Hand-over note after the visit to the harbour survey contractor.

They inspect ships' hulls and quay walls and search berths for mines, often where it is too risky to send divers. They want a hovering autonomous underwater vehicle, torpedo-shaped, that swims to the job and then stops beside it. They'll take twenty a year, spread over several ports, each port with one technician and hand tools.

What they need:
- Depth 100 m, IP68, proved at 12.5 bar; sea and fresh water.
- Fits a case 1.7 x 0.36 x 0.3 m inside. At most 35 kg, for two people.
- Cruises at 1.3 m/s, holds still against a 0.4 m/s current on its side, and works for 3 hours.
- Carries their sensors: sonar head 44 mm across and 143 long, acoustic modem 36 x 61 with a 22 mm boot, Doppler log 66 x 25. These three only work wet. Also a camera (16 mm), lamp (20 mm) and line laser (11 mm), which must look ahead, straight down and straight up, with 0.1 kg spare for one more small sensor beside them.
- Lifted at one point by a workboat's crane, with a snatch of four times its weight.
- A gloved hand can stop the drives. After a leak or a power failure it comes up by itself.
- Satellite fix and radio at the surface.
- Charges within 8 hours, with nothing dry opened. A thruster is changed on the quay, also with nothing dry opened.
- Survives bumping a quay nose first.

Build cost: aim for 20,000 dollars without their sensors. They won't pay for tooling.

We have lathes, mills, a welding bench, a test tank and a pressure pot. Round us are suppliers for castings, composites, sheet metal, plastics moulding and forming, printing, extrusions, springs, plating, paint and electronics.

---

**How thick a fish**

Batteries, motors and housings for this work come to about 30 kg, so the vehicle must displace about 30 litres. With its flooded spaces the body takes about 40 litres. A 160 mm hull holds 20 litres a metre, so it would be at least 2 m long, and the case takes 1.7 m. A 250 mm hull would be short, but with 57 mm of lifting eye or aerial on its back it stands 307 mm high, against 300. I take 200 mm.

The worst hover is broadside to the current. With 0.3 m² of side and a drag coefficient of 1, 0.4 m/s pushes with 0.5 x 1,025 x 0.3 x 0.16 = 25 N.

**Little dry space, much wet**

One long pressure hull is the obvious layout. But every cross tunnel would pierce it with two saddle-shaped welds, and changing a thruster would disturb the sealed hull. Instead, two short dry housings stand in line inside a flooded skin, with two tunnel modules ahead of the main housing and two between it and the aft one. Each housing has its own 29.6 V, 14 Ah pack, lying low. Closed-cell foam rated for 190 m fills the gaps.

The housings are 180 x 4 mm drawn 6061 tube. At 12.5 bar the hoop stress is 1.25 x 90 / 3.5 = 32 MPa in the seal bores, and the longer tube buckles only at an estimated 60 bar. The 11 mm end caps, taken as simply supported plates, see 1.24 x 1.25 x (86.5 / 11)² = 96 MPa. Doubled at a screw hole's edge, that is still below the alloy's 240 MPa yield. Each cap bears on the tube's end, so pressure doesn't load its screws. Two O-rings of 3.5 mm cord seal it with 20% squeeze, and a wider mouth lets them pass the screw holes untouched.

**Standing still in a current**

One sideways thruster of 18 N loses to 25 N, and can't turn the vehicle on the spot. Two lateral tunnels, 725 mm apart, give 36 N and yaw. Two vertical ones, 525 mm apart, give heave and pitch. Thrusters on outside arms would be simpler, but would catch mooring lines.

The tunnel motors run flooded, on water-lubricated plastic bushes, which saves sealing four shafts. Each propeller needs 0.25 N m for 18 N, exactly the motor's rating (0.4 N m peak). The side's middle lies about 500 mm behind the fore tunnel, so in the current the aft one takes 25 x 500 / 725 = 17 N, about 0.24 N m, and the fore one 8 N. Silt will wear the bushes; they are cheap, but their life is still to be tested.

**Going ahead**

A single stern propeller giving the same thrust would react with about 0.8 N m. The centre of gravity lies an estimated 9 mm under the centre of buoyancy, which rights with only 30.2 x 9.81 x 0.009 = 2.7 N m, so the hull would heel about 18°. Two ducted propellers of opposite hand cancel this, and steer without rudders.

Each gives about 37 N for 0.41 N m at 2,400 rpm, or 103 W, from a dry 140 W motor rated at 0.45 N m. That leaves 0.04 N m for two lip seals, which is thin: their drag at 10 bar must be measured before the motor is settled. At 100 m, pressure pushes the 8 mm shaft inward with 50 N. With the thrust this makes 87 N, which the 6800 bearing passes to a retainer on three M2 screws, 29 N each.

**A nose that works wet**

Sonar, modem and log need water round them, so the clear dome floods and carries no depth pressure. One bent shelf carries the units. Camera, lamp and laser share a yoke on an oil-filled servo that turns ±90°. The 0.11 kg head, centred 33 mm from its pivot, needs 0.04 N m in air; a further 0.1 kg brings that to 0.07 N m. The servo is rated at 0.2. Looking straight up, the yoke passes the modem's collar by 0.5 mm. Play in the screw holes can take 0.4 of that, so the collar needs a flat, not yet drawn. A 10 mm stainless hoop stands ahead of the dome and is meant to take the quay.

**Twenty a year, no moulds**

The cost aim rules out moulded composite skins. The skin amidships is 3 mm aluminium sheet, laser-cut, rolled and painted. Dome and tail shells are vacuum-formed over simple plugs. Small shapes such as propellers for the tunnels, nozzles, fin and mouth pads are sintered nylon, which needs no tool. Housings, caps and motor parts are turned. The stern propellers carry twice the thrust, so they are milled aluminium. In open nozzles a hand could reach them while they turn, so each nozzle has a nylon grille at both ends, too fine for fingers: rings printed into the inlet, with gaps that narrow to 6 mm, and a piece with 6.3 mm gaps, screwed over the outlet once the propeller is on. Each covers a quarter of the stream or a little more; what this costs in thrust and torque is to be tested.

**Lifting, stopping and coming home**

A bail of 12 mm rod bolts through the upper cover to a bar beneath. The bays hold about 11 litres of water, and a lift before they drain makes the snatch 4 x (30.2 + 11) x 9.81 = 1,617 N. That puts 808 N on each M5 screw, 57 MPa. Even if the hull bands carried nothing, the four screws at the cover's aft end would take 334 N each. The snatch sets the rod's thickness: were its feet free to draw together, the peak of an 8 mm rod would see 808 x 41 / 50 = 663 MPa, and that of this one sees 808 x 41 / 170 = 195 MPa. Curvature adds about a third at the bend's inner side, past 316's yield of 205 MPa, so the peak with its feet held must be worked out.

A magnet in a pull-out key holds a reed switch shut through the hull; pulling its cord loop cuts the drives. A permanent magnet holds a 0.52 kg drop weight, and a pulse from a reserve supply frees it. The vehicle also floats by about 0.5 kg in the sea with the weight on, so it rises even if that pulse never comes.

**Cables and bought parts**

Motors, drivers, packs, connectors, seals, bearings and servo are bought. In the modules, wet cables run in ways through the foam on the diagonals and plug into M10 bulkhead connectors; grooves between modules stow their slack. Loops inside let each tray be drawn right out. The charger plugs into the tail.

**Putting it together**

Thruster tunnels, nose and housings are built first, each on the bench, and the housings are tried under vacuum. Modules stack outward from the middle, and the plugs at each joint are locked before it is pushed home. Each gets its panels and grilles once its outer neighbour is on: a frame ring, the nose or the aft housing. Dome, stern thrusters and tail shells come last. To change a stern thruster, take off the tail shells, unplug it and unbolt its strut. A tunnel motor needs its module's panels off and the nose or the aft housing drawn away before the module slides out, and the inner modules come out after the outer ones. No housing is opened.

**Check against the brief**

- Depth and IP68: to be tested at 12.5 bar; the tightest place is a screw hole in an end cap, at about 190 of 240 MPa.
- Case: met, 1,523 x 319 x 257 mm over hoop, nozzles, tail plug and bail, of 1,700 x 360 x 300.
- Mass: met by estimate, 30.2 of 35 kg with cables.
- Cruise at 1.3 m/s: to be tested; drag is an estimated 16 N against 74 N of static thrust, less what the nozzles' grilles take.
- Side current: not shown; 36 N against 25 N, but the aft tunnel keeps only 1 N for grilles and bushes, and needs a stronger motor. To be tested.
- Three hours: holding takes about (80 + 25) / 0.7 + 40 = 190 W, and 12 W more keep the buoyant vehicle down. Four fifths of 829 Wh lasts 3.3 hours; to be tested.
- Sensors: the wet units flood and the head turns to all three views, but straight up it leaves the camera's and lamp's leads only 21 mm above the shelf to bend in, which is to be tested. Sound must pass 2.8 mm of acrylic, a good part of a wavelength at 700 kHz, so range is to be tested.
- Spare 0.1 kg: met on torque, and a trim bar is moved to balance it; missed on mounting, since the yoke has no seat for another sensor and the junction box no free socket. The yoke must get a fourth seat, clear of the modem's collar, the sonar and the junction box, which leave it 0.5, 4 and 3 mm; how thick a sensor fits is still to be drawn. The box must get an eleventh socket, and a sixth Ethernet port if the sensor needs one. The model that follows has none of this, nor the foam to carry the sensor, and can't be released without them.
- Snatch: not shown until the stress in the bail's peak is worked out; then to be proof-tested at 1,617 N, which is four times the weight with full bays. A proof load for the drained vehicle would leave a factor of only about three there.
- Stop by gloved hand: met; about 15 N on its 22 mm loop pulls the key.
- Coming up: to be tested; with the weight gone it lifts about 0.95 kg in the sea and 0.55 kg in fresh water. A larger leak sinks it, so probes at both ends of each housing must catch it early.
- Sea and fresh water: 0.5 kg of reserve in sea; 0.1 kg in fresh with two trim bars out, which is little. Each per cent that the foam shrinks at depth takes 0.08 kg, which must be looked up and made up with more foam. A bail of 12 mm rod weighs 0.06 kg more in water than one of 8 mm, so the middle pair of foam saddles fills the room between the hull bands and reaches higher than the others, which adds 0.07 litres. The spare sensor can take 0.1 kg, all that is left in fresh water, so 0.13 litres more foam must go in with it, at a place still to be found clear of leads, plugs and sensors. To be trimmed in a tank.
- Fix and radio: the aerial stands 47 mm above the hull's back; to be tested in waves.
- Charging: 28 Ah at 5 A takes 5.6 of the 8 hours, leaving 2.4 for the taper; met.
- Thruster change: met, though slow for the tunnels.
- Quay bump: not shown; 0.5 x 41 x 1.3² = 35 J at cruising speed, spent in the 10 mm ahead of the dome, means 3,500 N. Rod and gap must be sized for that, then tested.
- Cost: not costed; the parts are still to be priced against the 20,000 dollars. Sheet skin, formed shells, printed nylon and seal-less tunnel motors serve it.

design.py (build123d, millimetres) builds the pieces and their assembly, and ends with product, the parts list, where each made piece names the folder of its shop programs. Part 1 of 4:

FILE: design.py
"""Hovering torpedo-shaped underwater vehicle: a flooded sensor nose, four tunnel-thruster modules, two pressure housings under an orange fairing, and twin ducted propellers.
x points to port, y aft from the nose tip, z up. Angles round the hull run from port (0) over the top (90)."""

import functools
import math
from collections import defaultdict
from typing import NamedTuple

from build123d import *


# ---- Hull stations
HULL_R = 100  # the axis lies this high above the floor
SKIN = 3
SKIN_R = HULL_R - SKIN
FRAME_R = SKIN_R - 0.1
RING_Y, RING_L = 160, 25
MODULE_L, MID_L = 100, 425
FORE_Y = RING_Y + RING_L
MID_Y = FORE_Y + 2 * MODULE_L
AFT_Y = MID_Y + MID_L
TAIL_Y = AFT_Y + 2 * MODULE_L
FRAME_HALF = 10  # a frame reaches this far to each side of its seam
SEAM_GAP = 0.15  # each panel ends this far short of its seam
SCREW_ROW = 5  # from a seam to its screws
PANEL_ANGLE, PAD_ANGLE, COVER_ANGLE, TAIL_ANGLE = 16, 9.5, 5, 3  # screws, from the nearest axis
BAND_YS, BAND_W = (523, 669), 12
VENT_D, VENT_ANGLE = 4, 100  # each flooded bay lets its air out just to starboard of the crown

# ---- Pressure housings. Housings, pods, seals and floats are rated for a depth of 100 m (10 bar) and proved at 12.5 bar
TUBE_R, TUBE_WALL = 90, 4
SEAL_R = 86.5  # 173 H8 for O-rings 167 x 3.5
PLUG_R = SEAL_R - 0.05
LAND_R, LAND_L = 87.25, 7.3  # the tube's mouth is wider, so that the O-rings pass its screw holes untouched
HULL_CORD, GROOVE_R, GROOVE_W, GROOVE_YS = 3.5, 83.7, 4.7, (22.5, 30)
CAP_FACE, CAP_BACK, SKIRT_END, SKIRT_R = 7, 18, 36, 80  # from the cap's seam
PLUG_SCREW_Y, PLUG_ANGLES = 15, range(15, 360, 60)
PRY_SLOT, CLOCK_W, CLOCK_DEPTH, CLOCK_Y, CLOCK_R = (12, 2.5), 3.2, 6.3, 14.5, 81.8  # a blade levers the cap out; the cap's pin runs into the lower slot
MAIN_TUBE_L, AFT_TUBE_L = MID_L - 2 * FRAME_HALF, 185
TAIL_CAP_Y = AFT_TUBE_L + 2 * FRAME_HALF  # from the tail seam
TAIL_FACE = TAIL_CAP_Y - CAP_FACE
PORT_AT, SLEEVE_R, FINGER_ROOM = 47, 8, 14  # one port on each diagonal, in line with a cable way; fingers reach all round its plug's sleeve
PORTS = [(PORT_AT, PORT_AT), (-PORT_AT, PORT_AT), (-PORT_AT, -PORT_AT), (PORT_AT, -PORT_AT)]
TAIL_PORT_Z, TAIL_PORTS = 34, dict(zip(("starboard", "tail", "aerial", "release", "strobe", "port"), range(-55, 56, 22)))
SOCKET_STUD, SOCKET_HEX, SOCKET_NOSE, SLEEVE_END, WET_PLUG_L = 12, 4, 12, 16, 38  # a bulkhead connector and its plug, from the cap's face
MAIN_VENT_Y, RELIEF_SEAT_D, RELIEF_SEAT_R = MID_L / 2, 20, 89.4  # each housing's vent plug stands in the keel, behind a hole in the skin
BAND_SEAT, BAND_SEAT_ANGLE = (3.2, 0.8), 282  # a dimple in the tube takes each band's set screw
FOAM_GRADE = "closed-cell PVC subsea foam HCP 30, 200 kg/m3, crushes at 30 bar, rated for 190 m"
CAP_FLOAT_T, HULL_FLOAT_T, HULL_FLOAT_L, HULL_FLOAT_R, HULL_FLOAT_ANGLES = 16, 6, 110, TUBE_R + 0.05, (-34, 68)  # the saddles lie between tube and skin, clear of trim bars and keys
MAIN_FLOAT_YS, AFT_FLOAT_Y = (461, 596, 731), 1096  # stations of the saddles' middles; the aft ones let their band slide back, off the cap's screws
MIDDLE_FLOAT_L, MIDDLE_FLOAT_TOP = 132, 78  # the middle pair fills the room between the bands and reaches up to the vent
ANODE, SMALL_ANODE, PAD_DEPTH = (18, 5), (10, 4), 0.2  # diameter and height; each anode is screwed on a pad of bare metal
CAP_ANODE, BAND_ANODE_ANGLE, BAND_ANODE_R = (20, -68), 240, 95.5  # the bands' anodes stand through the lower cover
NOTCH_ANGLES, NOTCH_W, NOTCH_R = (52, 128, 232, 308), 6, 91.5
UNDER_SKIN = (TUBE_R + SKIN_R) / 2  # the strobe's lead runs at this radius between tube and skin
TRIM_T, TRIM_W, TRIM_ANGLE, TRIM_SCREW_ANGLE = 6, 24, 54, 8  # each bar weighs 0.18 kg in water
TRIM_SEATS = (411, 437, 463, 489, 545, 571, 621, 647, 707, 733, 759, 785)  # stations inside the lower cover
TRIM_YS = (411, 437, 647, 759)  # the first two set the pitch, the others come out for fresh water
# Trim: 30.0 litres displace 30.7 kg of sea water; with its cables, 8.4 litres of that foam and four bars it weighs 30.2 kg, lies level, and has 0.5 kg in reserve (0.1 kg in fresh water)

# ---- Trays and what they carry, from the cap's seam
TRAY_T, TRAY_BEND, TRAY_HALF, TRAY_Z, TRAY_TOP, TRAY_END = 3, 4, 74, -14, 22, 178
TRAY_SCREWS = [(-40, 8), (0, 8), (40, 8)]
TRAY_ROOT_HALF, TRAY_SHOULDER, RISER_X = 58, 42, 66  # the lower ports' leads rise beside the tray's root
TRAY_RING_RS, TRAY_RING_YS, TRAY_RING_HALF, TRAY_RING_KEEL = (79, TUBE_R - TUBE_WALL - 0.3), (144, 154), 71, 83.5  # its flat keel passes the vent plug, and water on its way to the probes
TRAY_RING_FOOT, TRAY_RING_SCREWS = (59, 130, 5), [(-65, 137), (65, 137)]  # the feet's inner edge, front end and thickness
BOARD_W, BOARD_L, BOARD_T, BOARD_Y = 110, 64, 1.6, 60
BOARD_HOLES = [(x, y) for x in (-50, 50) for y in (-27, 27)]
LOW_POST, HIGH_POST, POST_AF, POST_STUD = 8, 25, 5.5, 6
DRIVER_XS, DRIVER_Y, DRIVER_EARS, DRIVER_H = (-38, 0, 38), 145, 24, 12
PACK_Y, PACK_L, PACK_R, PACK_FOOT = 108, 140, 78, 6
PACK_HOLES = [(x, y) for x in (-61, 61) for y in (-55, 55)]
LEAD_WINDOW, PROBE, PROBE_Z = (-20, 104), (12, 5, 2), -83  # a probe lies on the keel at each end of each housing
RESERVE_Z, RESERVE_H, REED, REED_Y = 54, 22, (5, 16, 4), 27
POWER_PLUGS = {f"motor {k + 1}": (x, BOARD_L / 2, 0) for k, x in enumerate(DRIVER_XS)} | {  # at the board's edge: x, y, turn
    "pack": (LEAD_WINDOW[0], BOARD_L / 2, 0), "link": (19, BOARD_L / 2, 0), "control": (BOARD_W / 2, -14, -90), "computer": (BOARD_W / 2, 6, -90), "nose": (-BOARD_W / 2, -14, 90), "charge": (-BOARD_W / 2, 5, 90)}
CONTROL_PLUGS = {f"motor {k + 1}": (x, 24) for k, x in enumerate(DRIVER_XS)} | {  # upright
    "data 1": (-24.5, 24), "aerial": (-12, 24), "release": (10, 24), "strobe": (19, 24), "leak 2": (28, 24), "data 2": (-24.5, 16), "pack": (-6, 16), "leak 1": (42, 5), "supply": (42, -14),
    "computer": (-42, 10), "link": (-42, -4), "switches": (-30, -18), "nose": (-16, -18), "reserve": (30, -24)}

# ---- Thruster modules
TUNNEL_R, TUNNEL_WALL, TUNNEL_HALF = 35, 3, 89
MOUTH_R, MOUTH_ANGLE = 37, 21.7
PAD_HALF_ANGLE, PAD_Y, TONGUE_HALF = 12.7, 30.5, 18
TAB_STOP = (90.5, 39.6, 13)  # the block that closes the pad's slots: x, y and half its height
GRILLE_X, GRILLE_T, GRILLE_BAR, GRILLE_RS, TAB_Z = 92.5, 3, 2, (14.5, 29), 10
FLOAT_R, FLOAT_HALF, FLOAT_STEP_R, FLOAT_STEP = 96.6, 39.8, 89.5, 49
WAY_AT, WAY_W, LEAD_Y = 55, 30, 50  # cable ways on the diagonals
SLACK_RS, SLACK_Y = (65.5, 84.5), 41.5  # a ring groove between two modules stows the slack that plugging needs
FLOAT_RELIEF, PLUG_POCKET = (90, 14), (16, 22)  # room for the pads' blocks and for the plugs

# ---- Tunnel motor, along its own axis from the middle of the tunnel
SPIDER_BACK, SPIDER_FRONT, SPIDER_HUB_R, SPIDER_ARM = -24, -16, 17.5, 6
SPIDER_ANGLES, SPIDER_NOSE, SPIDER_LEAD_R, SPIDER_ANODE_R = (30, 150, 270), 3, 11, 11.5
RIB_R, RIB_W, STOP_PIN_ANGLE = 34.2, 2, 37.2  # the spider is pushed up to a rib in the tunnel and turned against a pin
WET_BUSH, END_PLAY, SHIM_T = (4, 5.5, 6, 9.5, 0.75), 0.2, 0.5  # run in water: bore, outside, length, flange and its thickness
WET_STATOR = (6, 13, -13, 1)  # bore radius, outer radius, from, to
BELL_R, BELL_BORE_R, BELL_MOUTH, BELL_SEAT, BELL_FLOOR, BELL_TOP = 17.5, 16, -15, 2, 5.5, 10.5
BELL_SCREW_R, HUB_R, HUB_CAP = 10, 19.5, 3
TUNNEL_BLADES, TUNNEL_PITCH, TIP_GAP = 4, 75, 1  # about 18 N for 0.25 N m at 3,300 rpm
TUNNEL_FOILS = [(16, 20, 2.6), (26, 25, 2), (36, 27, 1.6)]  # radius, chord, thickness

# ---- Nose
DOME_WALL, DOME_SKIRT, DOME_DRAFT = 2.8, 61, 1.2
SPIGOT_L, RING_FLANGE_R, RING_FLANGE_YS = 7, 76, (182, 187)
RING_MID = RING_Y + RING_L / 2
SENSOR_ANGLES, LATCH_ANGLES, LATCH_DOME_Y, LATCH_T = (55, 125), (90, 210, 330), 147, 2
PLATE_T, PLATE_SCREW_R, PLATE_ANGLES, PLATE_WINDOW = 3, 83, range(0, 360, 60), 44
HOOP_D, HOOP_AT, HOOP_ANGLE, HOOP_Y, HOOP_END = 10, 108, 16, 99, 198
HOOP_R, HOOP_Z = HOOP_AT * math.cos(math.radians(HOOP_ANGLE)), -HOOP_AT * math.sin(math.radians(HOOP_ANGLE))
BRACKET_L, BRACKET_BOSS, BRACKET_PAD, BRACKET_ANGLE = 23, 7.5, 3, 8
SHELF_Z, SHELF_T, SHELF_BEND, SHELF_HALF, SHELF_TOP = -40, 4, 5, 60, -5
SHELF_BACK = RING_FLANGE_YS[1]
SHELF_SCREWS = [(-45, -17), (0, -17), (45, -17)]
GUARD_HALF, GUARD_T, GUARD_BEND, GUARD_YS = 40, 2, 2, (48, 176)
GUARD_CHEEK = [(48, -55), (125, -84), (148, -80), (176, -66)]
GUARD_DOTS = [(70, -55), (108, -60)]
LOG_Y, LOG_R, LOG_H, LOG_PITCH = 118, 33, 25, 18  # its aft beams pass 6 mm ahead of the nose ring
SONAR_X, SONAR_Z, SONAR_R, SONAR_YS = -32, 3, 22, (19, 162)
SADDLE_Y, SADDLE_W, SADDLE_HALF, SADDLE_SCREW, SADDLE_EAR, SLIT = 148, 16, 31, 26.5, 26, 2
MODEM_AT, MODEM_R, MODEM_H, BOOT_R, BOOT_H, MODEM_SCREW = (54, 100), 18, 61, 14.5, 22, 10
COLLAR_Z, COLLAR_H, COLLAR_TURN, COLLAR_FACE, COLLAR_SCREW = -22, 22, -55, 23, -20.5
BOX_XS, BOX_YS, BOX_TOP, BOX_SCREWS = (14, 58), (137, 175), 20, [(51, 145), (51, 167)]
SIDE_SOCKETS, SIDE_SOCKET_ZS = {145: ("compass", "modem", "servo", "log"), 167: ("sonar", "laser", "camera", "lamp")}, (11, -3, -17, -31)  # two columns on the box's port face
TOP_SOCKETS, TOP_SOCKET_X = {143: "temperature", 157: "depth"}, 19  # for the ring's sensors
NOSE_PLUG, NOSE_SOCKET = (9, 14), (6, 6, 2.4)  # diameter and length; diameter, depth and the flat that keys it
CLAMP_X, CLAMP_YS, CLAMP_W, CLAMP_SCREW_YS = 48, (124, 177), 20, (142, 170)
CLAMP_LEADS = {"lamp": (151, 3), "camera": (157, 2.5), "laser": (163, 2)}  # station and diameter of each lead under the clamp
CLAMP_BEND_R, CLAMP_GROOVE_W, CLAMP_SQUEEZE = 10, 4, 0.4  # each lead bends into a groove of its own, which is shallower than the lead is thick
PIVOT = (13, 76, -3)
HEAD_HALF, HEAD_GAP, HEAD_T, HEAD_THROAT, HEAD_TOP, HEAD_FOOT = 19, 15.5, 14, 11, 58, -8
LAMP, CAMERA, LASER = (3, 23.5, 20), (-8, 45, 16), (11, 43, 11)  # x, z, diameter on the head
UPRIGHT_XS, SERVO_FACE, SERVO_W, SERVO_ZS, SERVO_SCREW_ZS, HORN_SCREW = (-14.5, -10.5), 12, 13, (-19, 7), (-8, -15), 4
LAMP_WINDOW = (24, 64)  # width and end of the notch that lets the lamp shine straight down
PEDESTAL_W, PEDESTAL_SCREW_XS = 20, (-8, 6)
PIVOT_BUSH = (4, 5.5, 4, 9.5, 0.75)  # bore, outside, length, flange and its thickness

# ---- Top fittings
SWITCH_Y, SWITCH_ANGLES = 416, (106, 74)  # stop key, mission key
KEY_HOLE, KEY_HEAD, KEY_L, KEY_RING_Y, KEY_MAGNET = 16, (19, 1.2), 9.4, -2.3, (10, 4)
LEAD_IN_L, LEAD_IN_ANGLE, LEAD_IN_MOUTH_R, LEAD_IN_BLEND_R = 1.5, 20, 0.3, 1  # each key's hole leads its O-ring in, with both edges rounded, to ISO 3601-2
KEY_COVER = 1.2  # the magnet is bedded in resin, which lies so thick over its face
KEY_POCKET = (KEY_MAGNET[0] + 1, KEY_MAGNET[1] + KEY_COVER)
LANYARD_D, LANYARD_R, LANYARD_AT, LANYARD_DROOP = 1.6, 12, 22, 8  # the finger loop: its radius, its middle from the key's rim, and its slope to starboard
BAIL_Y, BAIL_D, BAIL_HALF, BAIL_LEG, BAIL_ANGLE, BAIL_KNEE_R, BAIL_TOP_R = 733, 12, 41, 13, 40, 18, 19
DOUBLER_W, DOUBLER_L, DOUBLER_T = 20, 104, 5
CAGE_Y, CAGE_R, CAGE_TOP, CAGE_POST, CAGE_POST_D, CAGE_T, CAGE_RIM = 38, 16, 126.5, 36, 3, 2, 2.5  # from the tail seam
CAGE_SEAT_ANGLE, CAGE_SEAT_L = 10, 29

# ---- Tail, from the tail seam
OGIVE_Y, OGIVE_R, SHELL_END = 105, 800, 460
TAIL_BAND_Y, TAIL_VENT_Y, TIP_SCREW_Y, TIP_YS = 17, 80, 447, (436, 475)
STRUT_T, STRUT_EDGE, STRUT_ROOT, STRUT_NOSE = 8, 2, 212, 148
STRUT_SCREWS, STRUT_DOWELS = [(14, 226), (30, 246)], [(10, 250), (34, 220)]
SHOULDER, SHOULDER_HOLE = (4, 3.3), 4.3  # the shells' screws seat on the frames and leave the painted plastic unsqueezed
SEAM_NOTCH, GLAND_NOTCH_R = (146, 269, 4.5), 9  # the strut's notch ends round the pod's penetrator
FIN_BED = 0.05  # the fin's root clears the paint on the shell
CARRIER_T, CARRIER_BEND, CARRIER_HALF, CARRIER_END, CARRIER_FOOT = 5, 7, 40, 311, -51
CARRIER_SCREWS = [(x, z) for x in (-28, 28) for z in (-29, -42)]
ANODE_POINTS = [(-62, -25), (62, -25)]
WEIGHT_Y, WEIGHT_R, WEIGHT_H, MAGNET_R, MAGNET_H = 278, 22, 45, 12.5, 20
GUIDE_R, GUIDE_WALL, MAGNET_LEAD_Z = WEIGHT_R + 1, 2, -16  # the weight slides out of a sleeve at up to 60 degrees of tilt
TAIL_FLOAT_YS, TAIL_BORE_R, TAIL_ROOM_ZS, TAIL_SLOT, TAIL_GROOVE, TAIL_SCALLOP_R = (235, 432), 9, (-20, 44), 27, (16, 40), 48.5
FIN_ROOT, FIN_TIP = (38, 185, 410, 15), (147, 294, 401, 12)  # height, leading edge, trailing edge, thickness
FIN_SEAM, FIN_POD_R, FIN_POD_YS, AERIAL_R, AERIAL_YS, FIN_LEAD_Y = 356, 9.5, (290, 402), 6.5, (310, 388), 300
FIN_TONGUES = [(132, 384), (69, 368)]  # height and end
FIN_PINS, FIN_SET_SCREW, FIN_SCREW_YS = [(368, 132), (378, 132), (362, 69)], (326, 133), (270, 315, 380)

# ---- Stern thrusters, from the front of the can
POD_X, POD_Y, POD_R = 112, 280, 22
CONE_TIP, CONE_END, SLOT_END, POD_SCREW_YS, POD_SEAT = -58, -8, -22, (-42, -30), 6.5
SLOT_PLAY = 0.3  # the screws draw the strut against one cheek of its slot
CAN_L, CAN_SEAL_R, POD_SPIGOT = 90, 19, 15
CAN_SCREW_Y, CAN_ANGLES = 4, (60, 180, 300)
POD_CORD, POD_GROOVE_R, POD_GROOVE_W, POD_GROOVE_Y = 2, 17.4, 2.7, 10  # for O-rings 34 x 2
CAN_LAND_R, CAN_LAND_L = 19.5, 6.2  # the O-rings pass the screw holes untouched
POD_BEARING, REAR_BEARING = (8, 16, 5, 10.6), (10, 19, 5, 12.9)  # 688 and 6800: bore, outside, width, inner ring
WAVE_WASHER, SEAL_W, SEAL_DEPTH = (12.8, 15.6, 0.2, 0.9), 7, 14.3  # bore, outside, sheet, fitted height (1.9 free); two seals in tandem
RETAINER_RS, RETAINER_T, RETAINER_SCREW_R, BEARING_NIP = (8.5, 16.5), 2.5, 13, 0.1  # the rear bearing stands so far out of its seat, and the retainer clamps it
CIRCLIP, CIRCLIP_SLOT, CIRCLIP_EDGE = (9.6, 1, 1.8, 3.3), 1.1, 1.2  # DIN 471 10: groove, thickness, width and lugs
DRY_STATOR = (10, 18, 25, 65)  # bore radius, outer radius, from, to
POD_LEAD_R, POD_LEAD_Y, GLAND_SEAT, GLAND_STUD, GLAND_L = 12.5, -11, (20, 18), 8, 16  # the lead's penetrator stands inboard on a spot face: its diameter and radius from the axis
TEST_SEAT, POD_ANODE_Y, POD_ANODE_R = (10, 17), 97, 18.5
NOZZLE_Y, NOZZLE_L, NOZZLE_R, THROAT_R, VANE_L, VANE_W, NOZZLE_HUB_RS = 110, 51, 47.5, 42, 6, 6, (13, 20.5)
NOZZLE_SCREW_R, TIP_SCREW_R, WHISKER_R, WHISKER_ANGLE = 16.5, 33, 44.5, 28
INLET_RINGS, INLET_BAR = (26.3, 34.5), 2.5  # the grille in the nozzle's inlet: its rings' inner radii and their width
OUTLET_RINGS, OUTLET_BAR, OUTLET_RIM, OUTLET_T = (9, 17.3, 25.6, 33.9), 2, (42.2, 46.8), 3  # the grille over its outlet; the shaft's anode turns in the smallest ring
PROP_YS, PROP_HUB_R, PROP_PIN_Y, PROP_BLADES, PROP_PITCH = (118, 145), 14, 121.5, 7, 95  # about 37 N for 0.41 N m at 2,400 rpm
PROP_MID, PROP_BAND = sum(PROP_YS) / 2, 5  # the blades stand within so much of the middle
PROP_FOILS = [(11, 9.5, 2.4), (24, 15, 2.2), (34, 19, 1.8), (43, 16, 1.6)]  # radius, chord, thickness

PITCH = {2: 0.4, 3: 0.5, 4: 0.7, 5: 0.8, 6: 1, 10: 1.5, 12: 1, 16: 1}
SEAT_PLAY = 0.01  # a bearing's outer ring slides into a seat so much over its radius, G7
CLEAR = {2: 2.4, 3: 3.4, 4: 4.5, 5: 5.5, 6: 6.6}
BASE = (Align.CENTER, Align.CENTER, Align.MIN)
UP, DOWN, AFT, FORE, PORT, STARBOARD = (0, 0, 1), (0, 0, -1), (0, 1, 0), (0, -1, 0), (1, 0, 0), (-1, 0, 0)


# ---- Sketches and holes


def sketch(*points, on=Plane.XY):
    """A closed outline. As on a drawing, a corner may carry "C0.5" (chamfer) or "R3" (radius); "A800" reaches the point by an arc, which turns left if positive."""
    corners, path = [Vector(p[0], p[1]) for p in points], []
    for k, (p, c) in enumerate(zip(points, corners)):
        mark, size = (p[2][0], float(p[2][1:])) if len(p) > 2 else ("", 0)
        back, ahead = (corners[k - 1] - c).normalized(), (corners[(k + 1) % len(points)] - c).normalized()
        if mark == "C":
            path += [(c + back * size, 0), (c + ahead * size, 0)]
        elif mark == "R":
            leg = size / math.tan(math.acos(back.dot(ahead)) / 2)
            path += [(c + back * leg, 0), (c + ahead * leg, math.copysign(size, ahead.cross(back).Z))]
        else:
            path.append((c, size))
    edges = []
    for (a, _), (b, radius) in zip(path[-1:] + path, path):
        if radius:
            sag = radius - math.copysign(math.sqrt(max(radius**2 - (b - a).length ** 2 / 4, 0)), radius)
            edges.append(Edge.make_three_point_arc(a, (a + b) / 2 + (b - a).normalized().cross(Vector(UP)) * sag, b))
        elif (b - a).length > 1e-6:
            edges.append(Edge.make_line(a, b))
    return on * Face(Wire(edges))


def across(y):
    """The plane of x and z at that station."""
    return Plane.XZ.offset(-y)


def polar(r, angle):
    return r * math.cos(math.radians(angle)), r * math.sin(math.radians(angle))


def spot(at, way):
    """A place on a face, with its z pointing out of the work."""
    return Plane(origin=at, z_dir=way).location


def radial(angle, y, r):
    x, z = polar(1, angle)
    return Plane(origin=(r * x, y, r * z), x_dir=AFT, z_dir=(x, 0, z)).location


def round_about(angles, ys, r):
    return [radial(a, y, r) for y in ys for a in angles]


def on_face(points, y, way):
    return [spot((x, y, z), way) for x, z in points]


def on_level(points, z, way):
    return [spot((x, y, z), way) for x, y in points]


def beside(angle, axes=(0, 90, 180, 270)):
    return [a + s * angle for a in axes for s in (-1, 1)]


def ogive(y, depth=0):
    """The tail's radius at that distance from its seam, so deep under the skin."""
    return math.sqrt((OGIVE_R - depth) ** 2 - max(y - OGIVE_Y, 0) ** 2) - OGIVE_R + HULL_R


def on_tail(y, depth=0):
    """A place on top of the tail, square to the skin."""
    way = Vector(0, y - OGIVE_Y, ogive(y) + OGIVE_R - HULL_R).normalized()
    return Plane(origin=Vector(0, y, ogive(y)) - way * depth, x_dir=PORT, z_dir=way).location


class Holes(NamedTuple):
    """Like holes: plain, dimple (drilled so deep and no further), reamed, sunk (for a countersunk screw of size d), tapped (through) or blind (tapped so deep, and drilled on so much further)."""

    kind: str
    d: float
    depth: float
    spots: list
    further: float = 0

    @property
    def core(self):
        return self.d - PITCH[self.d]

    @property
    def drilled(self):
        return self.depth + max(self.further, 2 * PITCH[self.d]) if self.kind == "blind" else self.depth

    @property
    def threads(self):
        return [{"male": False, "d": self.d, "pitch": PITCH[self.d], "from": list(s.position), "to": list((s * Pos(0, 0, -self.depth)).position)} for s in self.spots]


def drill(*rows):
    for row in rows:
        with Locations(*row.spots):
            if row.kind == "sunk":
                CounterSinkHole(CLEAR[row.d] / 2, 1.12 * row.d, row.depth, 90)  # ISO 10642
            else:
                Hole(row.d / 2, row.depth)
            if row.kind == "blind":
                Hole(row.core / 2, row.drilled)


def spot_face(d, *spots):
    with Locations(*spots):
        Cylinder(d / 2, d, align=BASE, mode=Mode.SUBTRACT)


def turned(section, *holes):
    """A section of (radius, y) revolved about y, then drilled."""
    with BuildPart() as piece:
        revolve(sketch(*section), Axis.Y)
        drill(*holes)
    return piece.part


def ring(inner, outer, start, end, edge="C0.3"):
    return [(inner, start, edge), (outer, start, edge), (outer, end, edge), (inner, end, edge)]


def groove(r, root, middle, width):
    return [(r, middle - width / 2), (root, middle - width / 2), (root, middle + width / 2), (r, middle + width / 2)]


def sector(start, end, inner=SKIN_R, outer=HULL_R):
    middle = (start + end) / 2
    return [polar(outer, start), (*polar(outer, middle), f"A{outer}"), (*polar(outer, end), f"A{outer}"), polar(inner, end), (*polar(inner, middle), f"A{-inner}"), (*polar(inner, start), f"A{-inner}")]


def angle_section(back, level, end, top, t, bend):
    """(y, z) of an angle bent from sheet: its flange stands against back, its leg's inner face lies at level."""
    y, z = math.copysign(t, end - back), math.copysign(t, top - level)
    return [(back, top), (back, level - z, f"R{bend + t}"), (end, level - z), (end, level), (back + y, level, f"R{bend}"), (back + y, top)]


def blade(foils, pitch, tip, hand=1):
    """A blade along x for a shaft along y, lofted through sections that are set to the pitch."""
    with BuildPart() as piece:
        for r, chord, thickness in foils:
            with BuildSketch(Plane.YZ.offset(r)):
                SlotOverall(chord, thickness, rotation=90 + hand * math.degrees(math.atan(pitch / (2 * math.pi * r))))
        loft()
        Cylinder(tip, 2 * tip, rotation=(90, 0, 0), mode=Mode.INTERSECT)
    return piece.part


# ---- Pressure housings, frames and covers

PLUG = [(LAND_R - 0.05, FRAME_HALF), (LAND_R - 0.05, FRAME_HALF + LAND_L - 0.1), (PLUG_R, FRAME_HALF + LAND_L - 0.1), *[p for y in GROOVE_YS for p in groove(PLUG_R, GROOVE_R, y, GROOVE_W)], (PLUG_R, SKIRT_END, "C0.8"), (SKIRT_R, SKIRT_END, "C0.5"), (SKIRT_R, CAP_BACK), (0, CAP_BACK)]
PLUG_HOLES = Holes("blind", 3, 6.2, round_about(PLUG_ANGLES, [PLUG_SCREW_Y], LAND_R - 0.05))
CLOCK_HOLE = Holes("reamed", 3, 6.5, [radial(270, CLOCK_Y, LAND_R - 0.05)])
MODULE_ANGLES = beside(PANEL_ANGLE) + beside(PAD_ANGLE)
COVER_END_ANGLES = [COVER_ANGLE, 45, 135, 180 - COVER_ANGLE]
END_CAP = [(0, CAP_FACE), (TUBE_R - 2, CAP_FACE), (TUBE_R - 2, -FRAME_HALF, "C0.5"), (FRAME_R, -FRAME_HALF, "C0.5"), (FRAME_R, FRAME_HALF, "C0.5"), *PLUG]
END_CAP_PORTS = Holes("tapped", 10, CAP_BACK - CAP_FACE, on_face(PORTS, CAP_FACE, FORE))
END_CAP_SEATS = [Holes("blind", 4, 6, on_face(TRAY_SCREWS, CAP_BACK, AFT)), Holes("blind", 3, 6, on_face([(-DRIVER_EARS, RESERVE_Z), (DRIVER_EARS, RESERVE_Z)], CAP_BACK, AFT))]
ANODE_PAD, SMALL_ANODE_PAD = ANODE[0] + 2, SMALL_ANODE[0] + 1
END_CAP_ANODE = Holes("blind", 4, 6, on_face([CAP_ANODE], CAP_FACE + PAD_DEPTH, FORE))
END_CAP_RIM = [Holes("tapped", 3, 9.5, round_about(MODULE_ANGLES, [-SCREW_ROW], FRAME_R) + round_about(beside(PANEL_ANGLE) + beside(COVER_ANGLE, (0, 180)) + [45, 135, 225, 315], [SCREW_ROW], FRAME_R)), PLUG_HOLES, CLOCK_HOLE]
TAIL_CAP = [(0, CAP_FACE), (TUBE_R, CAP_FACE, "C0.5"), (TUBE_R, FRAME_HALF), *PLUG]
TAIL_CAP_PORTS = Holes("tapped", 10, CAP_BACK - CAP_FACE, on_face([(-x, TAIL_PORT_Z) for x in TAIL_PORTS.values()], CAP_FACE, FORE))
TAIL_CAP_SEATS = Holes("blind", 4, 6, on_face(CARRIER_SCREWS, CAP_FACE, FORE))
TAIL_CAP_ANODES = Holes("blind", 4, 6, on_face(ANODE_POINTS, CAP_FACE + PAD_DEPTH, FORE))


def make_end_cap():
    with BuildPart() as cap:
        revolve(sketch(*END_CAP), Axis.Y)
        with BuildSketch(Plane.XZ):  # notches pass air and water
            with Locations(*[Rot(0, 0, a) * Pos(NOTCH_R + NOTCH_W, 0) for a in NOTCH_ANGLES]):
                SlotOverall(2 * NOTCH_W, NOTCH_W)
        extrude(amount=FRAME_HALF, both=True, mode=Mode.SUBTRACT)
        spot_face(ANODE_PAD, *END_CAP_ANODE.spots)
        drill(END_CAP_PORTS, END_CAP_ANODE, *END_CAP_SEATS, *END_CAP_RIM)
    return cap.part


def make_tail_cap():
    with BuildPart() as cap:
        revolve(sketch(*TAIL_CAP), Axis.Y)
        with BuildSketch(across(FRAME_HALF)):  # the strobe's lead passes here
            with Locations((0, LAND_R + NOTCH_W)):
                SlotOverall(2 * NOTCH_W, NOTCH_W, rotation=90)
        extrude(amount=FRAME_HALF, mode=Mode.SUBTRACT)
        spot_face(ANODE_PAD, *TAIL_CAP_ANODES.spots)
        drill(TAIL_CAP_PORTS, TAIL_CAP_SEATS, TAIL_CAP_ANODES, PLUG_HOLES, CLOCK_HOLE)
    return cap.part


def cap_float_outline():
    with BuildSketch() as outline:
        Circle(TUBE_R - 2.5)
        for x, y in PORTS:  # leaves room for fingers round each plug
            SlotCenterPoint((2 * x, 2 * y), (x, y), 2 * (SLEEVE_R + FINGER_ROOM), mode=Mode.SUBTRACT)
        left, top = CAP_ANODE[0] - ANODE_PAD / 2 - 2, CAP_ANODE[1] + ANODE_PAD / 2 + 2  # and lays the anode open to a cable way
        add(sketch((left, top, "R12"), (left, -HULL_R), (HULL_R, -HULL_R), (HULL_R, top)), mode=Mode.SUBTRACT)
    return outline.face()


def make_cap_float():
    with BuildPart() as piece:
        extrude(across(CAP_FACE) * cap_float_outline(), CAP_FLOAT_T, dir=FORE)
    return piece.part


def float_saddle(length, bottom, top):
    with BuildPart() as saddle:
        extrude(sketch(*sector(bottom, top, HULL_FLOAT_R, HULL_FLOAT_R + HULL_FLOAT_T), on=Plane.XZ), length / 2, both=True)
    return saddle.part


def make_hull_float():
    return float_saddle(HULL_FLOAT_L, *HULL_FLOAT_ANGLES)


def make_middle_float():
    return float_saddle(MIDDLE_FLOAT_L, HULL_FLOAT_ANGLES[0], MIDDLE_FLOAT_TOP)


def tube_section(length):
    land, bore = SKIRT_END - FRAME_HALF + 2, TUBE_R - TUBE_WALL
    mouth = [(bore, land + 2), (SEAL_R, land), (SEAL_R, LAND_L + 2.3), (LAND_R, LAND_L), (LAND_R, 0, "C0.3"), (TUBE_R, 0, "C0.3")]  # 18 degree lead-in for the O-rings
    return mouth + [(p[0], length - p[1], *p[2:]) for p in reversed(mouth)]


def tube_holes(length):
    row = round_about(PLUG_ANGLES, [PLUG_SCREW_Y - FRAME_HALF], TUBE_R)
    return Holes("sunk", 3, TUBE_WALL + 0.5, row + [Pos(0, length) * Rot(0, 0, 180) * s for s in row])


MAIN_TUBE = (MAIN_TUBE_L, MAIN_VENT_Y - FRAME_HALF, [y - MID_Y - FRAME_HALF for y in BAND_YS])  # length, and the stations of vent plug and bands
AFT_TUBE = (AFT_TUBE_L, TAIL_VENT_Y - FRAME_HALF, [TAIL_BAND_Y - FRAME_HALF])


def vent_tap(y):
    return Holes("tapped", 12, TUBE_WALL, [radial(270, y, RELIEF_SEAT_R)])


def band_seats(bands):
    return Holes("dimple", *BAND_SEAT, round_about([BAND_SEAT_ANGLE], bands, TUBE_R))


def housing_tube(length, vent, bands):
    with BuildPart() as tube:
        add(turned(tube_section(length), tube_holes(length)))
        with BuildSketch():  # pry and clocking slots, in crown and keel
            with Locations((0, 0), (0, length)):
                RectangleRounded(PRY_SLOT[0], 2 * PRY_SLOT[1], 1.5)
                SlotOverall(2 * CLOCK_DEPTH, CLOCK_W, rotation=90)
        extrude(amount=HULL_R, both=True, mode=Mode.SUBTRACT)
        with Locations(*vent_tap(vent).spots):
            Cylinder(RELIEF_SEAT_D / 2, 2, align=BASE, mode=Mode.SUBTRACT)
        drill(vent_tap(vent), band_seats(bands))
    return tube.part


def make_main_tube():
    return housing_tube(*MAIN_TUBE)


def make_aft_tube():
    return housing_tube(*AFT_TUBE)


FRAME = ring(TUBE_R, FRAME_R, -FRAME_HALF, FRAME_HALF, "C0.5")
FRAME_HOLES = Holes("tapped", 3, 7.5, round_about(MODULE_ANGLES, [-SCREW_ROW, SCREW_ROW], FRAME_R))
BAND = ring(TUBE_R + 0.25, FRAME_R, -BAND_W / 2, BAND_W / 2, "C0.5")
BAND_HOLES = Holes("tapped", 3, 7.5, round_about(beside(COVER_ANGLE, (0, 180)) + beside(TAIL_ANGLE, (90, 270)) + [BAND_SEAT_ANGLE, BAND_SEAT_ANGLE + 90], [0], FRAME_R))
BAND_ANODE = Holes("tapped", 4, 6, [radial(BAND_ANODE_ANGLE, 0, BAND_ANODE_R)])


def make_frame_ring():
    return turned(FRAME, FRAME_HOLES)


def make_hull_band():
    with BuildPart() as band:
        revolve(sketch(*BAND), Axis.Y)
        with Locations(*BAND_ANODE.spots):  # a flat for the anode
            Box(2 * BAND_W, HULL_R, SKIN, align=BASE, mode=Mode.SUBTRACT)
        drill(BAND_HOLES, BAND_ANODE)
    return band.part


COVER_SCREWS = Holes("sunk", 3, SKIN + 0.5, round_about(COVER_END_ANGLES, [SCREW_ROW, MID_L - SCREW_ROW], HULL_R) + round_about([COVER_ANGLE, 180 - COVER_ANGLE], [y - MID_Y for y in BAND_YS], HULL_R))
SWITCH_HOLES = Holes("plain", KEY_HOLE, SKIN + 1, round_about(SWITCH_ANGLES, [SWITCH_Y - MID_Y], HULL_R))
BAIL_HOLES = Holes("plain", CLEAR[5], SKIN + 0.5, round_about([90], [BAIL_Y - MID_Y + s * BAIL_HALF for s in (-1, 1)], HULL_R))
DRAIN_HOLES = Holes("plain", RELIEF_SEAT_D, SKIN + 1, round_about([90], [MAIN_VENT_Y], HULL_R))  # drains the bay and opens on the vent plug
ANODE_HOLES = Holes("plain", ANODE_PAD, SKIN + 1, round_about([BAND_ANODE_ANGLE - 180], [y - MID_Y for y in BAND_YS], HULL_R))
TRIM_ANGLES = beside(TRIM_SCREW_ANGLE, [90])
TRIM_HOLES = Holes("sunk", 3, SKIN + 0.5, round_about(TRIM_ANGLES, [y - MID_Y for y in TRIM_SEATS], HULL_R))  # the free ones drain too
TRIM_TAPS = Holes("tapped", 3, TRIM_T + 0.5, round_about(TRIM_ANGLES, [0], SKIN_R))
COVER_VENTS = Holes("plain", VENT_D, SKIN + 0.5, round_about([VENT_ANGLE], [90, MID_L / 2, MID_L - 25], HULL_R))
COVER_EDGE = 0.1  # degrees short of the lengthwise seam


def cover(*holes):
    with BuildPart() as piece:
        extrude(sketch(*sector(COVER_EDGE, 180 - COVER_EDGE), on=across(SEAM_GAP)), MID_L - 2 * SEAM_GAP, dir=AFT)
        drill(COVER_SCREWS, *holes)
    return piece.part


def make_upper_cover():
    bore, slope = KEY_HOLE / 2, math.tan(math.radians(LEAD_IN_ANGLE))
    lead_in = [(0, -SKIN), (bore, -SKIN), (bore, -LEAD_IN_L, f"R{LEAD_IN_BLEND_R}"), (bore + (LEAD_IN_L + 1) * slope, 1), (0, 1)]
    with BuildPart() as piece:
        add(cover(SWITCH_HOLES, BAIL_HOLES, COVER_VENTS))
        for seat in SWITCH_HOLES.spots:
            revolve(sketch(*lead_in, on=seat * Plane.XZ.location), Axis(seat), mode=Mode.SUBTRACT)
            mouth = piece.faces().sort_by(SortBy.AREA)[-1].inner_wires().sort_by_distance(seat.position)[0]
            fillet(mouth.edges(), LEAD_IN_MOUTH_R)
    return piece.part


def make_lower_cover():
    return cover(DRAIN_HOLES, ANODE_HOLES, TRIM_HOLES)


def make_trim_bar():  # lies in the wet, inside the lower cover
    with BuildPart() as bar:
        extrude(sketch(*sector(90 - TRIM_ANGLE, 90 + TRIM_ANGLE, SKIN_R - TRIM_T, SKIN_R), on=Plane.XZ), TRIM_W / 2, both=True)
        drill(TRIM_TAPS)
    return bar.part


BAIL_TAPS = Holes("blind", 5, 9.5, on_level([(0, -BAIL_HALF), (0, BAIL_HALF)], 0, DOWN))
BAIL_PEAK = BAIL_LEG + BAIL_HALF / math.tan(math.radians(BAIL_ANGLE))
DOUBLER_HOLES = Holes("sunk", 5, DOUBLER_T + 0.5, on_level([(0, -BAIL_HALF), (0, BAIL_HALF)], -DOUBLER_T, DOWN))


def make_bail():
    with BuildPart() as bail:
        with BuildLine(Plane.YZ) as path:
            FilletPolyline((-BAIL_HALF, 0), (-BAIL_HALF, BAIL_LEG), (0, BAIL_PEAK), (BAIL_HALF, BAIL_LEG), (BAIL_HALF, 0), radius=[BAIL_KNEE_R, BAIL_TOP_R, BAIL_KNEE_R])
        with BuildSketch():
            with Locations((0, -BAIL_HALF)):
                Circle(BAIL_D / 2)
        sweep(path=path.wire())
        drill(BAIL_TAPS)
    return bail.part


def make_bail_doubler():  # spreads the lift under the cover
    with BuildPart() as bar:
        with Locations((0, 0, -DOUBLER_T)):
            Box(DOUBLER_W, DOUBLER_L, DOUBLER_T + 1, align=BASE)
        with Locations((0, 0, -SKIN_R)):
            Cylinder(SKIN_R, 2 * DOUBLER_L, rotation=(90, 0, 0), mode=Mode.INTERSECT)
        drill(DOUBLER_HOLES)
    return bar.part


def make_magnet_key():  # its O-ring, squeezed by a fifth, grips in the skin's hole with about 15 N; a lanyard round the bar pulls it out, or fingernails under its rim
    stem, (across_head, high), (pocket, deep) = KEY_HOLE / 2 - 0.25, KEY_HEAD, KEY_POCKET
    with BuildPart() as key:
        revolve(sketch((0, deep - KEY_L), (pocket / 2, deep - KEY_L), (pocket / 2, -KEY_L), (stem, -KEY_L, "C0.8"), *groove(stem, 6.8, KEY_RING_Y, 1.8), (stem, 0),
                       (across_head / 2, 0, "C0.5"), (across_head / 2, high, "C0.2"), (4, high), (4, -3, "R2"), (0, -3)), Axis.Y)
        Cylinder(high - 0.1, 10, rotation=(0, 90, 0))
    return key.part


def make_key_potting():
    with BuildPart() as resin:
        Cylinder(KEY_POCKET[0] / 2 - 0.02, KEY_POCKET[1], align=BASE)
        with Locations((0, 0, KEY_COVER)):
            Cylinder(KEY_MAGNET[0] / 2 + 0.02, KEY_POCKET[1], align=BASE, mode=Mode.SUBTRACT)
    return resin.part


def make_key_lanyard():  # spliced round the stop key's bar; its loop stands off the starboard flank and takes a gloved finger
    r, rim = KEY_HEAD[1] + LANYARD_D / 2, KEY_HEAD[0] / 2
    loop = Pos(rim, r) * Rot(0, 0, -LANYARD_DROOP) * Pos(LANYARD_AT, 0)
    stations = [(0, 0, r), (r, r, r), (rim, r, r), *[(loop * Pos(x, 0, z)).position for x, z in ((-LANYARD_AT / 2, (r + LANYARD_R) / 2), (0, LANYARD_R))]]
    with BuildPart() as cord:
        with BuildLine() as path:
            leg = TangentArc((0, -r, 0), stations[0], tangent=UP)
            for station in stations[1:]:
                leg = Line(leg @ 1, station) if station is stations[2] else TangentArc(leg @ 1, station, tangent=leg % 1)
            TangentArc(leg @ 1, leg @ 1 + (leg % 1 + Vector(DOWN)) * LANYARD_R, tangent=leg % 1)
        with BuildSketch():
            with Locations((0, -r)):
                Circle(LANYARD_D / 2)
        sweep(path=path.wire())
        mirror(about=Plane.XY)
    return cord.part


# ---- Trays, boards and what else the housings hold

TRAY_FLANGE_HOLES = Holes("plain", CLEAR[4], TRAY_T + 0.5, on_face(TRAY_SCREWS, CAP_BACK + TRAY_T, AFT))
TRAY_POSTS = Holes("tapped", 3, TRAY_T + 0.5, on_level([(x, BOARD_Y + y) for x, y in BOARD_HOLES], TRAY_Z, UP))
TRAY_EARS = Holes("tapped", 3, TRAY_T + 0.5, on_level([(x, DRIVER_Y + s * DRIVER_EARS) for x in DRIVER_XS for s in (-1, 1)], TRAY_Z, UP))
TRAY_PACK_HOLES = Holes("plain", CLEAR[4], TRAY_T + 0.5, on_level([(x, PACK_Y + y) for x, y in PACK_HOLES], TRAY_Z, UP))
TRAY_WINDOW = Holes("plain", 22, TRAY_T + 0.5, on_level([LEAD_WINDOW], TRAY_Z, UP))
TRAY_RING_TAPS = Holes("tapped", 3, TRAY_T + 0.5, on_level(TRAY_RING_SCREWS, TRAY_Z, UP))
TRAY_RING_HOLES = Holes("plain", CLEAR[3], TRAY_RING_FOOT[2] + 0.5, on_level(TRAY_RING_SCREWS, TRAY_Z + TRAY_RING_FOOT[2], UP))
PACK_TAPS = Holes("tapped", 4, PACK_FOOT, on_level(PACK_HOLES, 0, UP))
COMPUTER_HOLES = Holes("plain", 3.2, 3, on_level(BOARD_HOLES, BOARD_T, UP))
EAR_HOLES = Holes("plain", CLEAR[3], 4, on_level([(0, -DRIVER_EARS), (0, DRIVER_EARS)], 3, UP))


def tray_plan(start):
    half = [(TRAY_ROOT_HALF, start), (TRAY_ROOT_HALF, TRAY_SHOULDER, "R6"), (TRAY_HALF, TRAY_SHOULDER, "R3"), (TRAY_HALF, TRAY_END, "C2")]
    return sketch(*half, *[(-p[0], *p[1:]) for p in reversed(half)])


def make_tray():
    with BuildPart() as tray:
        extrude(sketch(*angle_section(CAP_BACK, TRAY_Z, TRAY_END, TRAY_TOP, TRAY_T, TRAY_BEND), on=Plane.YZ), TRAY_HALF, both=True)
        extrude(tray_plan(0), HULL_R, both=True, mode=Mode.INTERSECT)
        drill(TRAY_FLANGE_HOLES, TRAY_POSTS, TRAY_EARS, TRAY_PACK_HOLES, TRAY_RING_TAPS, TRAY_WINDOW)
    return tray.part


def make_tray_ring():  # slides in the tube, props the far end of a battery's tray all round, and keeps the cells off the wall
    (inner, outer), (front, back), (foot_x, foot_y, foot_t) = TRAY_RING_RS, TRAY_RING_YS, TRAY_RING_FOOT
    with BuildPart() as support:
        revolve(sketch((0, front), (outer, front, "C1.5"), (outer, back, "C1.5"), (0, back)), Axis.Y)
        with BuildSketch(across(back)):
            Circle(inner)
            Rectangle(2 * TRAY_RING_HALF, 2 * outer, mode=Mode.INTERSECT)
            with Locations((0, TRAY_Z)):  # slots for the tray's edges
                Rectangle(2 * TRAY_HALF + 0.6, TRAY_T + 0.3, align=(Align.CENTER, Align.MAX))
            with Locations((0, -TRAY_RING_KEEL)):
                Rectangle(outer, outer, align=(Align.CENTER, Align.MAX))
        extrude(amount=back - front, mode=Mode.SUBTRACT)
        for side in (1, -1):
            extrude(sketch((side * foot_x, foot_y, "R2"), (side * inner, foot_y, "R2"), (side * inner, back), (side * foot_x, back), on=Plane.XY.offset(TRAY_Z)), foot_t, dir=UP)
        drill(TRAY_RING_HOLES)
    return support.part


def make_board():
    with BuildPart() as board:
        Box(BOARD_W, BOARD_L, BOARD_T, align=BASE)
        drill(COMPUTER_HOLES)
    return board.part


make_power_board = make_control_board = make_board


def make_computer():
    with BuildPart() as computer:
        add(make_board())
        with Locations((0, 0, BOARD_T)):
            Box(88, BOARD_L - 4, 22, align=BASE)
        with Locations((0, 0, BOARD_T + 22)):
            with GridLocations(6, 0, 14, 1):
                Box(2, BOARD_L - 4, 10, align=BASE)
    return computer.part


def eared_case(height):
    with BuildPart() as case:
        Box(34, 2 * DRIVER_EARS + 8, 3, align=BASE)
        Box(34, 2 * DRIVER_EARS - 8, height, align=BASE)
        chamfer(case.edges().group_by(Axis.Z)[-1], 1)
        drill(EAR_HOLES)
    return case.part


def make_battery():
    with BuildPart() as pack:
        with BuildSketch(Plane.XZ):
            with Locations((0, TRAY_T - TRAY_Z)):
                Circle(PACK_R)
            with Locations((0, -PACK_FOOT)):
                Rectangle(140, PACK_R, align=(Align.CENTER, Align.MAX), mode=Mode.INTERSECT)
        extrude(amount=PACK_L / 2, both=True)
        with Locations(*[(x, y, -PACK_FOOT) for x, y in PACK_HOLES]):
            Cylinder(6, PACK_FOOT, align=BASE)
        drill(PACK_TAPS)
    return pack.part


def block(*size):
    with BuildPart() as piece:
        Box(*size, align=BASE)
        chamfer(piece.edges().group_by(Axis.Z)[-1], 0.5)
    return piece.part

def bulkhead_fitting(nose, stud=SOCKET_STUD):  # M10; the O-ring under its hexagon and its contacts belong to the unit
    with BuildPart() as piece:
        with BuildSketch():
            RegularPolygon(7, 6, major_radius=False)
        extrude(amount=SOCKET_HEX)
        with Locations((0, 0, -stud)):
            Cylinder(5, stud, align=BASE)
        if nose:
            Cylinder(6, nose, align=BASE)
    return piece.part


def make_wet_plug():  # keyed, and locked by its fluted M12 x 1 sleeve
    with BuildPart() as plug:
        revolve(sketch((0, SOCKET_NOSE), (6, SOCKET_NOSE), (6, SOCKET_HEX + 0.5), (SLEEVE_R, SOCKET_HEX + 0.5, "C0.5"), (SLEEVE_R, SLEEVE_END, "C0.5"), (6, SLEEVE_END), (6, WET_PLUG_L, "C1.5"), (0, WET_PLUG_L), on=Plane.XZ), Axis.Z)
        with PolarLocations(SLEEVE_R + 0.8, 10):
            Cylinder(1.5, SLEEVE_END + 1, align=BASE, mode=Mode.SUBTRACT)
    return plug.part


def make_penetrator():  # its nut squeezes a rubber seal on the lead's jacket, which seals and grips it; nut and seal belong to the unit
    with BuildPart() as gland:
        add(bulkhead_fitting(GLAND_L - SOCKET_HEX, GLAND_STUD))
        with BuildSketch(Plane.XY.offset(GLAND_L)):
            RegularPolygon(6.5, 6, major_radius=False)
        extrude(amount=-SOCKET_HEX)
        Hole(2)
    return gland.part


def make_vent_plug():  # M12 x 1; the O-ring under its head and its valve belong to the unit
    return screw(12, 5, [(6, 0), (8.5, 0), (8.5, 9, "C0.8"), (0, 9)], 6)


# ---- Thruster modules: the tunnel runs along x

PANEL_HALF = MODULE_L / 2 - SEAM_GAP
PANEL_ROWS = (SCREW_ROW - MODULE_L / 2, MODULE_L / 2 - SCREW_ROW)
PANEL_SCREWS = Holes("sunk", 3, SKIN + 0.5, round_about([PANEL_ANGLE, *beside(PANEL_ANGLE, [90]), 180 - PANEL_ANGLE], PANEL_ROWS, HULL_R))
PAD_SCREWS = Holes("sunk", 3, SKIN + 0.5, round_about(beside(PAD_ANGLE, [0]), PANEL_ROWS[1:], HULL_R))
TUNNEL_OUT = TUNNEL_R + TUNNEL_WALL
TUNNEL = [(TUNNEL_R, -TUNNEL_HALF, "R2"), (TUNNEL_OUT, -TUNNEL_HALF), (TUNNEL_OUT, TUNNEL_HALF), (TUNNEL_R, TUNNEL_HALF, "R2"), (TUNNEL_R, SPIDER_FRONT + 2 * RIB_W), (RIB_R, SPIDER_FRONT + RIB_W), (RIB_R, SPIDER_FRONT), (TUNNEL_R, SPIDER_FRONT)]
SPIDER_MID = (SPIDER_BACK + SPIDER_FRONT) / 2
TUNNEL_SCREWS = Holes("sunk", 3, TUNNEL_WALL + 0.5, round_about(SPIDER_ANGLES, [SPIDER_MID], TUNNEL_OUT))
TUNNEL_LEAD = Holes("plain", 7, TUNNEL_WALL + 1, [radial(90, -LEAD_Y, TUNNEL_OUT)])
STOP_PIN_HOLE = Holes("reamed", 2, TUNNEL_WALL + 0.5, [radial(STOP_PIN_ANGLE, SPIDER_FRONT - 1.5, TUNNEL_OUT)])
FLOAT_POCKETS = Holes("plain", *PLUG_POCKET, on_face(PORTS[:2], -FLOAT_HALF, FORE))
FLOAT_KEYWAYS = [Holes("plain", 8, depth, [spot((s * SPIDER_MID, *polar(TUNNEL_OUT + 0.05, a)), (0, *polar(-1, a))) for s in (-1, 1) for a in angles]) for depth, angles in ((58, [90]), (22, SPIDER_ANGLES[:2]))]  # a key reaches the motor's screws
FLOAT_LEADS = Holes("plain", 10, WAY_AT, on_level([(-LEAD_Y, 0), (LEAD_Y, 0)], 0, DOWN))


def make_module_panel():
    with BuildPart() as panel:
        extrude(sketch(*sector(PAD_HALF_ANGLE, 180 - PAD_HALF_ANGLE), on=Plane.XZ), PANEL_HALF, both=True)
        for side in (1, -1):  # the mouths' edges stand square to the skin
            for x in (80, 105):
                with BuildSketch(Plane.YZ.offset(side * x)):
                    Ellipse(MOUTH_R, MOUTH_R)
                    scale(by=(1, x * math.tan(math.radians(MOUTH_ANGLE)) / MOUTH_R, 1))
            loft(ruled=True, mode=Mode.SUBTRACT)
        drill(PANEL_SCREWS)
    return panel.part


def make_mouth_pad():
    with BuildPart() as pad:
        extrude(sketch(*sector(0.15 - PAD_HALF_ANGLE, PAD_HALF_ANGLE - 0.15), on=across(PAD_Y)), PANEL_HALF - PAD_Y, dir=AFT)
        with BuildSketch(Plane.YZ.offset(TUNNEL_HALF)):  # the tongue holds the tunnel down
            Circle(TUNNEL_OUT)
            with Locations((PAD_Y, 0)):
                Rectangle(MOUTH_R, 2 * TONGUE_HALF, align=(Align.MIN, Align.CENTER), mode=Mode.INTERSECT)
        extrude(amount=SKIN_R + 0.8 - TUNNEL_HALF)
        x, y, half = TAB_STOP
        extrude(sketch((PAD_Y, -half), (y, -half), (y, half), (PAD_Y, half), on=Plane.YZ.offset(x)), SKIN_R + 0.8 - x)
        Cylinder(TUNNEL_R - 0.5, 3 * HULL_R, rotation=(0, 90, 0), mode=Mode.SUBTRACT)
        with Locations(*[(GRILLE_X + GRILLE_T / 2, MOUTH_R - 0.3, s * TAB_Z) for s in (-1, 1)]):
            Box(GRILLE_T + 0.4, 12, GRILLE_BAR + 0.4, align=(Align.CENTER, Align.MAX, Align.CENTER), mode=Mode.SUBTRACT)
        drill(PAD_SCREWS)
    return pad.part


def make_grille():
    with BuildPart() as grille:
        with BuildSketch():
            with Locations((0, -TAB_Z), (0, TAB_Z)):
                Rectangle(2 * MOUTH_R - 1, GRILLE_BAR)
            Circle(GRILLE_RS[1])
            Circle(GRILLE_RS[1] - GRILLE_BAR, mode=Mode.SUBTRACT)
            with PolarLocations(0, 2, angular_range=180):
                Rectangle(2 * GRILLE_RS[1] - GRILLE_BAR, GRILLE_BAR)
            Circle(GRILLE_RS[0])
            Circle(GRILLE_RS[0] - GRILLE_BAR, mode=Mode.SUBTRACT)
        extrude(amount=GRILLE_T)
    return grille.part


def make_tunnel_tube():
    return turned(TUNNEL, TUNNEL_SCREWS, TUNNEL_LEAD, STOP_PIN_HOLE)


def make_module_float():
    with BuildPart() as piece:
        revolve(sketch((0, -FLOAT_HALF), (FLOAT_R, -FLOAT_HALF), (FLOAT_R, FLOAT_HALF), (FLOAT_STEP_R, FLOAT_HALF), (FLOAT_STEP_R, FLOAT_STEP),
                       (SLACK_RS[1], FLOAT_STEP), (SLACK_RS[1], SLACK_Y), (SLACK_RS[0], SLACK_Y), (SLACK_RS[0], FLOAT_STEP), (0, FLOAT_STEP)), -Axis.Y, 180)
        Cylinder(TUNNEL_OUT + 0.05, 3 * HULL_R, rotation=(0, 90, 0), mode=Mode.SUBTRACT)
        with BuildSketch(Plane.XZ):
            for side in (1, -1):
                SlotCenterPoint((side * HULL_R, HULL_R), (side * WAY_AT, WAY_AT), WAY_W)
            with Locations((-FLOAT_RELIEF[0] - 10, 0), (FLOAT_RELIEF[0] + 10, 0)):
                Rectangle(20, 2 * FLOAT_RELIEF[1])
        extrude(amount=MODULE_L, both=True, mode=Mode.SUBTRACT)
        drill(FLOAT_LEADS, FLOAT_POCKETS, *FLOAT_KEYWAYS)
    return piece.part


# ---- Tunnel motor

SEAT_R, JOURNAL_R = WET_BUSH[1] / 2, WET_BUSH[0] / 2 - 0.02  # the bushes' seat is reamed H7
SPIDER = [(SEAT_R, SPIDER_BACK, "C0.3"), (TUNNEL_R - 0.05, SPIDER_BACK, "C0.3"), (TUNNEL_R - 0.05, SPIDER_FRONT, "C0.3"), (7, SPIDER_FRONT), (7, WET_STATOR[2]), (WET_STATOR[0] - 0.02, WET_STATOR[2]), (WET_STATOR[0] - 0.02, SPIDER_NOSE, "C0.3"),
          (SEAT_R, SPIDER_NOSE, "C0.3")]
SPIDER_TAPS = Holes("blind", 3, 6, round_about(SPIDER_ANGLES, [SPIDER_MID], TUNNEL_R - 0.05))
SPIDER_LEAD = Holes("plain", 6, SPIDER_FRONT - SPIDER_BACK + 0.5, on_face([(0, SPIDER_LEAD_R)], SPIDER_BACK, FORE))
SPIDER_ANODE = Holes("tapped", 3, SPIDER_FRONT - SPIDER_BACK, on_face([(0, -SPIDER_ANODE_R)], SPIDER_BACK + PAD_DEPTH, FORE))
BELL = [(BELL_BORE_R + 0.02, BELL_MOUTH, "C0.3"), (BELL_R, BELL_MOUTH, "C0.3"), (BELL_R, BELL_TOP, "C0.5"), (2, BELL_TOP), (2, BELL_FLOOR), (BELL_BORE_R - 1, BELL_FLOOR), (BELL_BORE_R - 1, BELL_SEAT), (BELL_BORE_R + 0.02, BELL_SEAT)]
BELL_TAPS = Holes("tapped", 3, BELL_TOP - BELL_FLOOR + 0.5, on_face([(-BELL_SCREW_R, 0), (BELL_SCREW_R, 0)], BELL_TOP, AFT))
COLLAR_Y, SHIM_Y = SPIDER_NOSE + WET_BUSH[4] + END_PLAY / 2, SPIDER_BACK - WET_BUSH[4] - END_PLAY / 2 - SHIM_T  # collar and shim carry the thrust to the bushes' flanges
CLIP_Y, BELL_CLIP_Y = SHIM_Y - 0.6, BELL_TOP + 0.05  # one clip keeps the shaft in its bushes, one the bell on the shaft
TUNNEL_SHAFT = [(0, CLIP_Y - 1.8), (JOURNAL_R, CLIP_Y - 1.8, "C0.2"), *groove(JOURNAL_R, 1.6, CLIP_Y + 0.3, 0.7), (JOURNAL_R, COLLAR_Y), (4, COLLAR_Y), (4, BELL_FLOOR), (2.01, BELL_FLOOR),
                *groove(2.01, 1.6, BELL_CLIP_Y + 0.3, 0.7), (2.01, BELL_TOP + 2.5, "C0.3"), (0, BELL_TOP + 2.5)]
HUB_SCREWS = Holes("plain", CLEAR[3], HUB_CAP + 0.5, on_face([(-BELL_SCREW_R, 0), (BELL_SCREW_R, 0)], BELL_TOP + HUB_CAP, AFT))


def spider_arms():
    with BuildSketch() as arms:
        Circle(SPIDER_HUB_R)
        with PolarLocations(0, len(SPIDER_ANGLES), SPIDER_ANGLES[0]):
            Rectangle(TUNNEL_R + 1, SPIDER_ARM, align=(Align.MIN, Align.CENTER))
        fillet(arms.vertices().sort_by_distance((0, 0))[: 2 * len(SPIDER_ANGLES)], 4)
    return arms.face()


def make_motor_spider():
    with BuildPart() as spider:
        revolve(sketch(*SPIDER), Axis.Y)
        extrude(Plane.XZ * spider_arms(), MODULE_L, both=True, mode=Mode.INTERSECT)
        spot_face(SMALL_ANODE_PAD, *SPIDER_ANODE.spots)
        drill(SPIDER_TAPS, SPIDER_LEAD, SPIDER_ANODE)
    return spider.part


def make_motor_bell():
    return turned(BELL, BELL_TAPS)


def make_tunnel_shaft():
    return turned(TUNNEL_SHAFT)
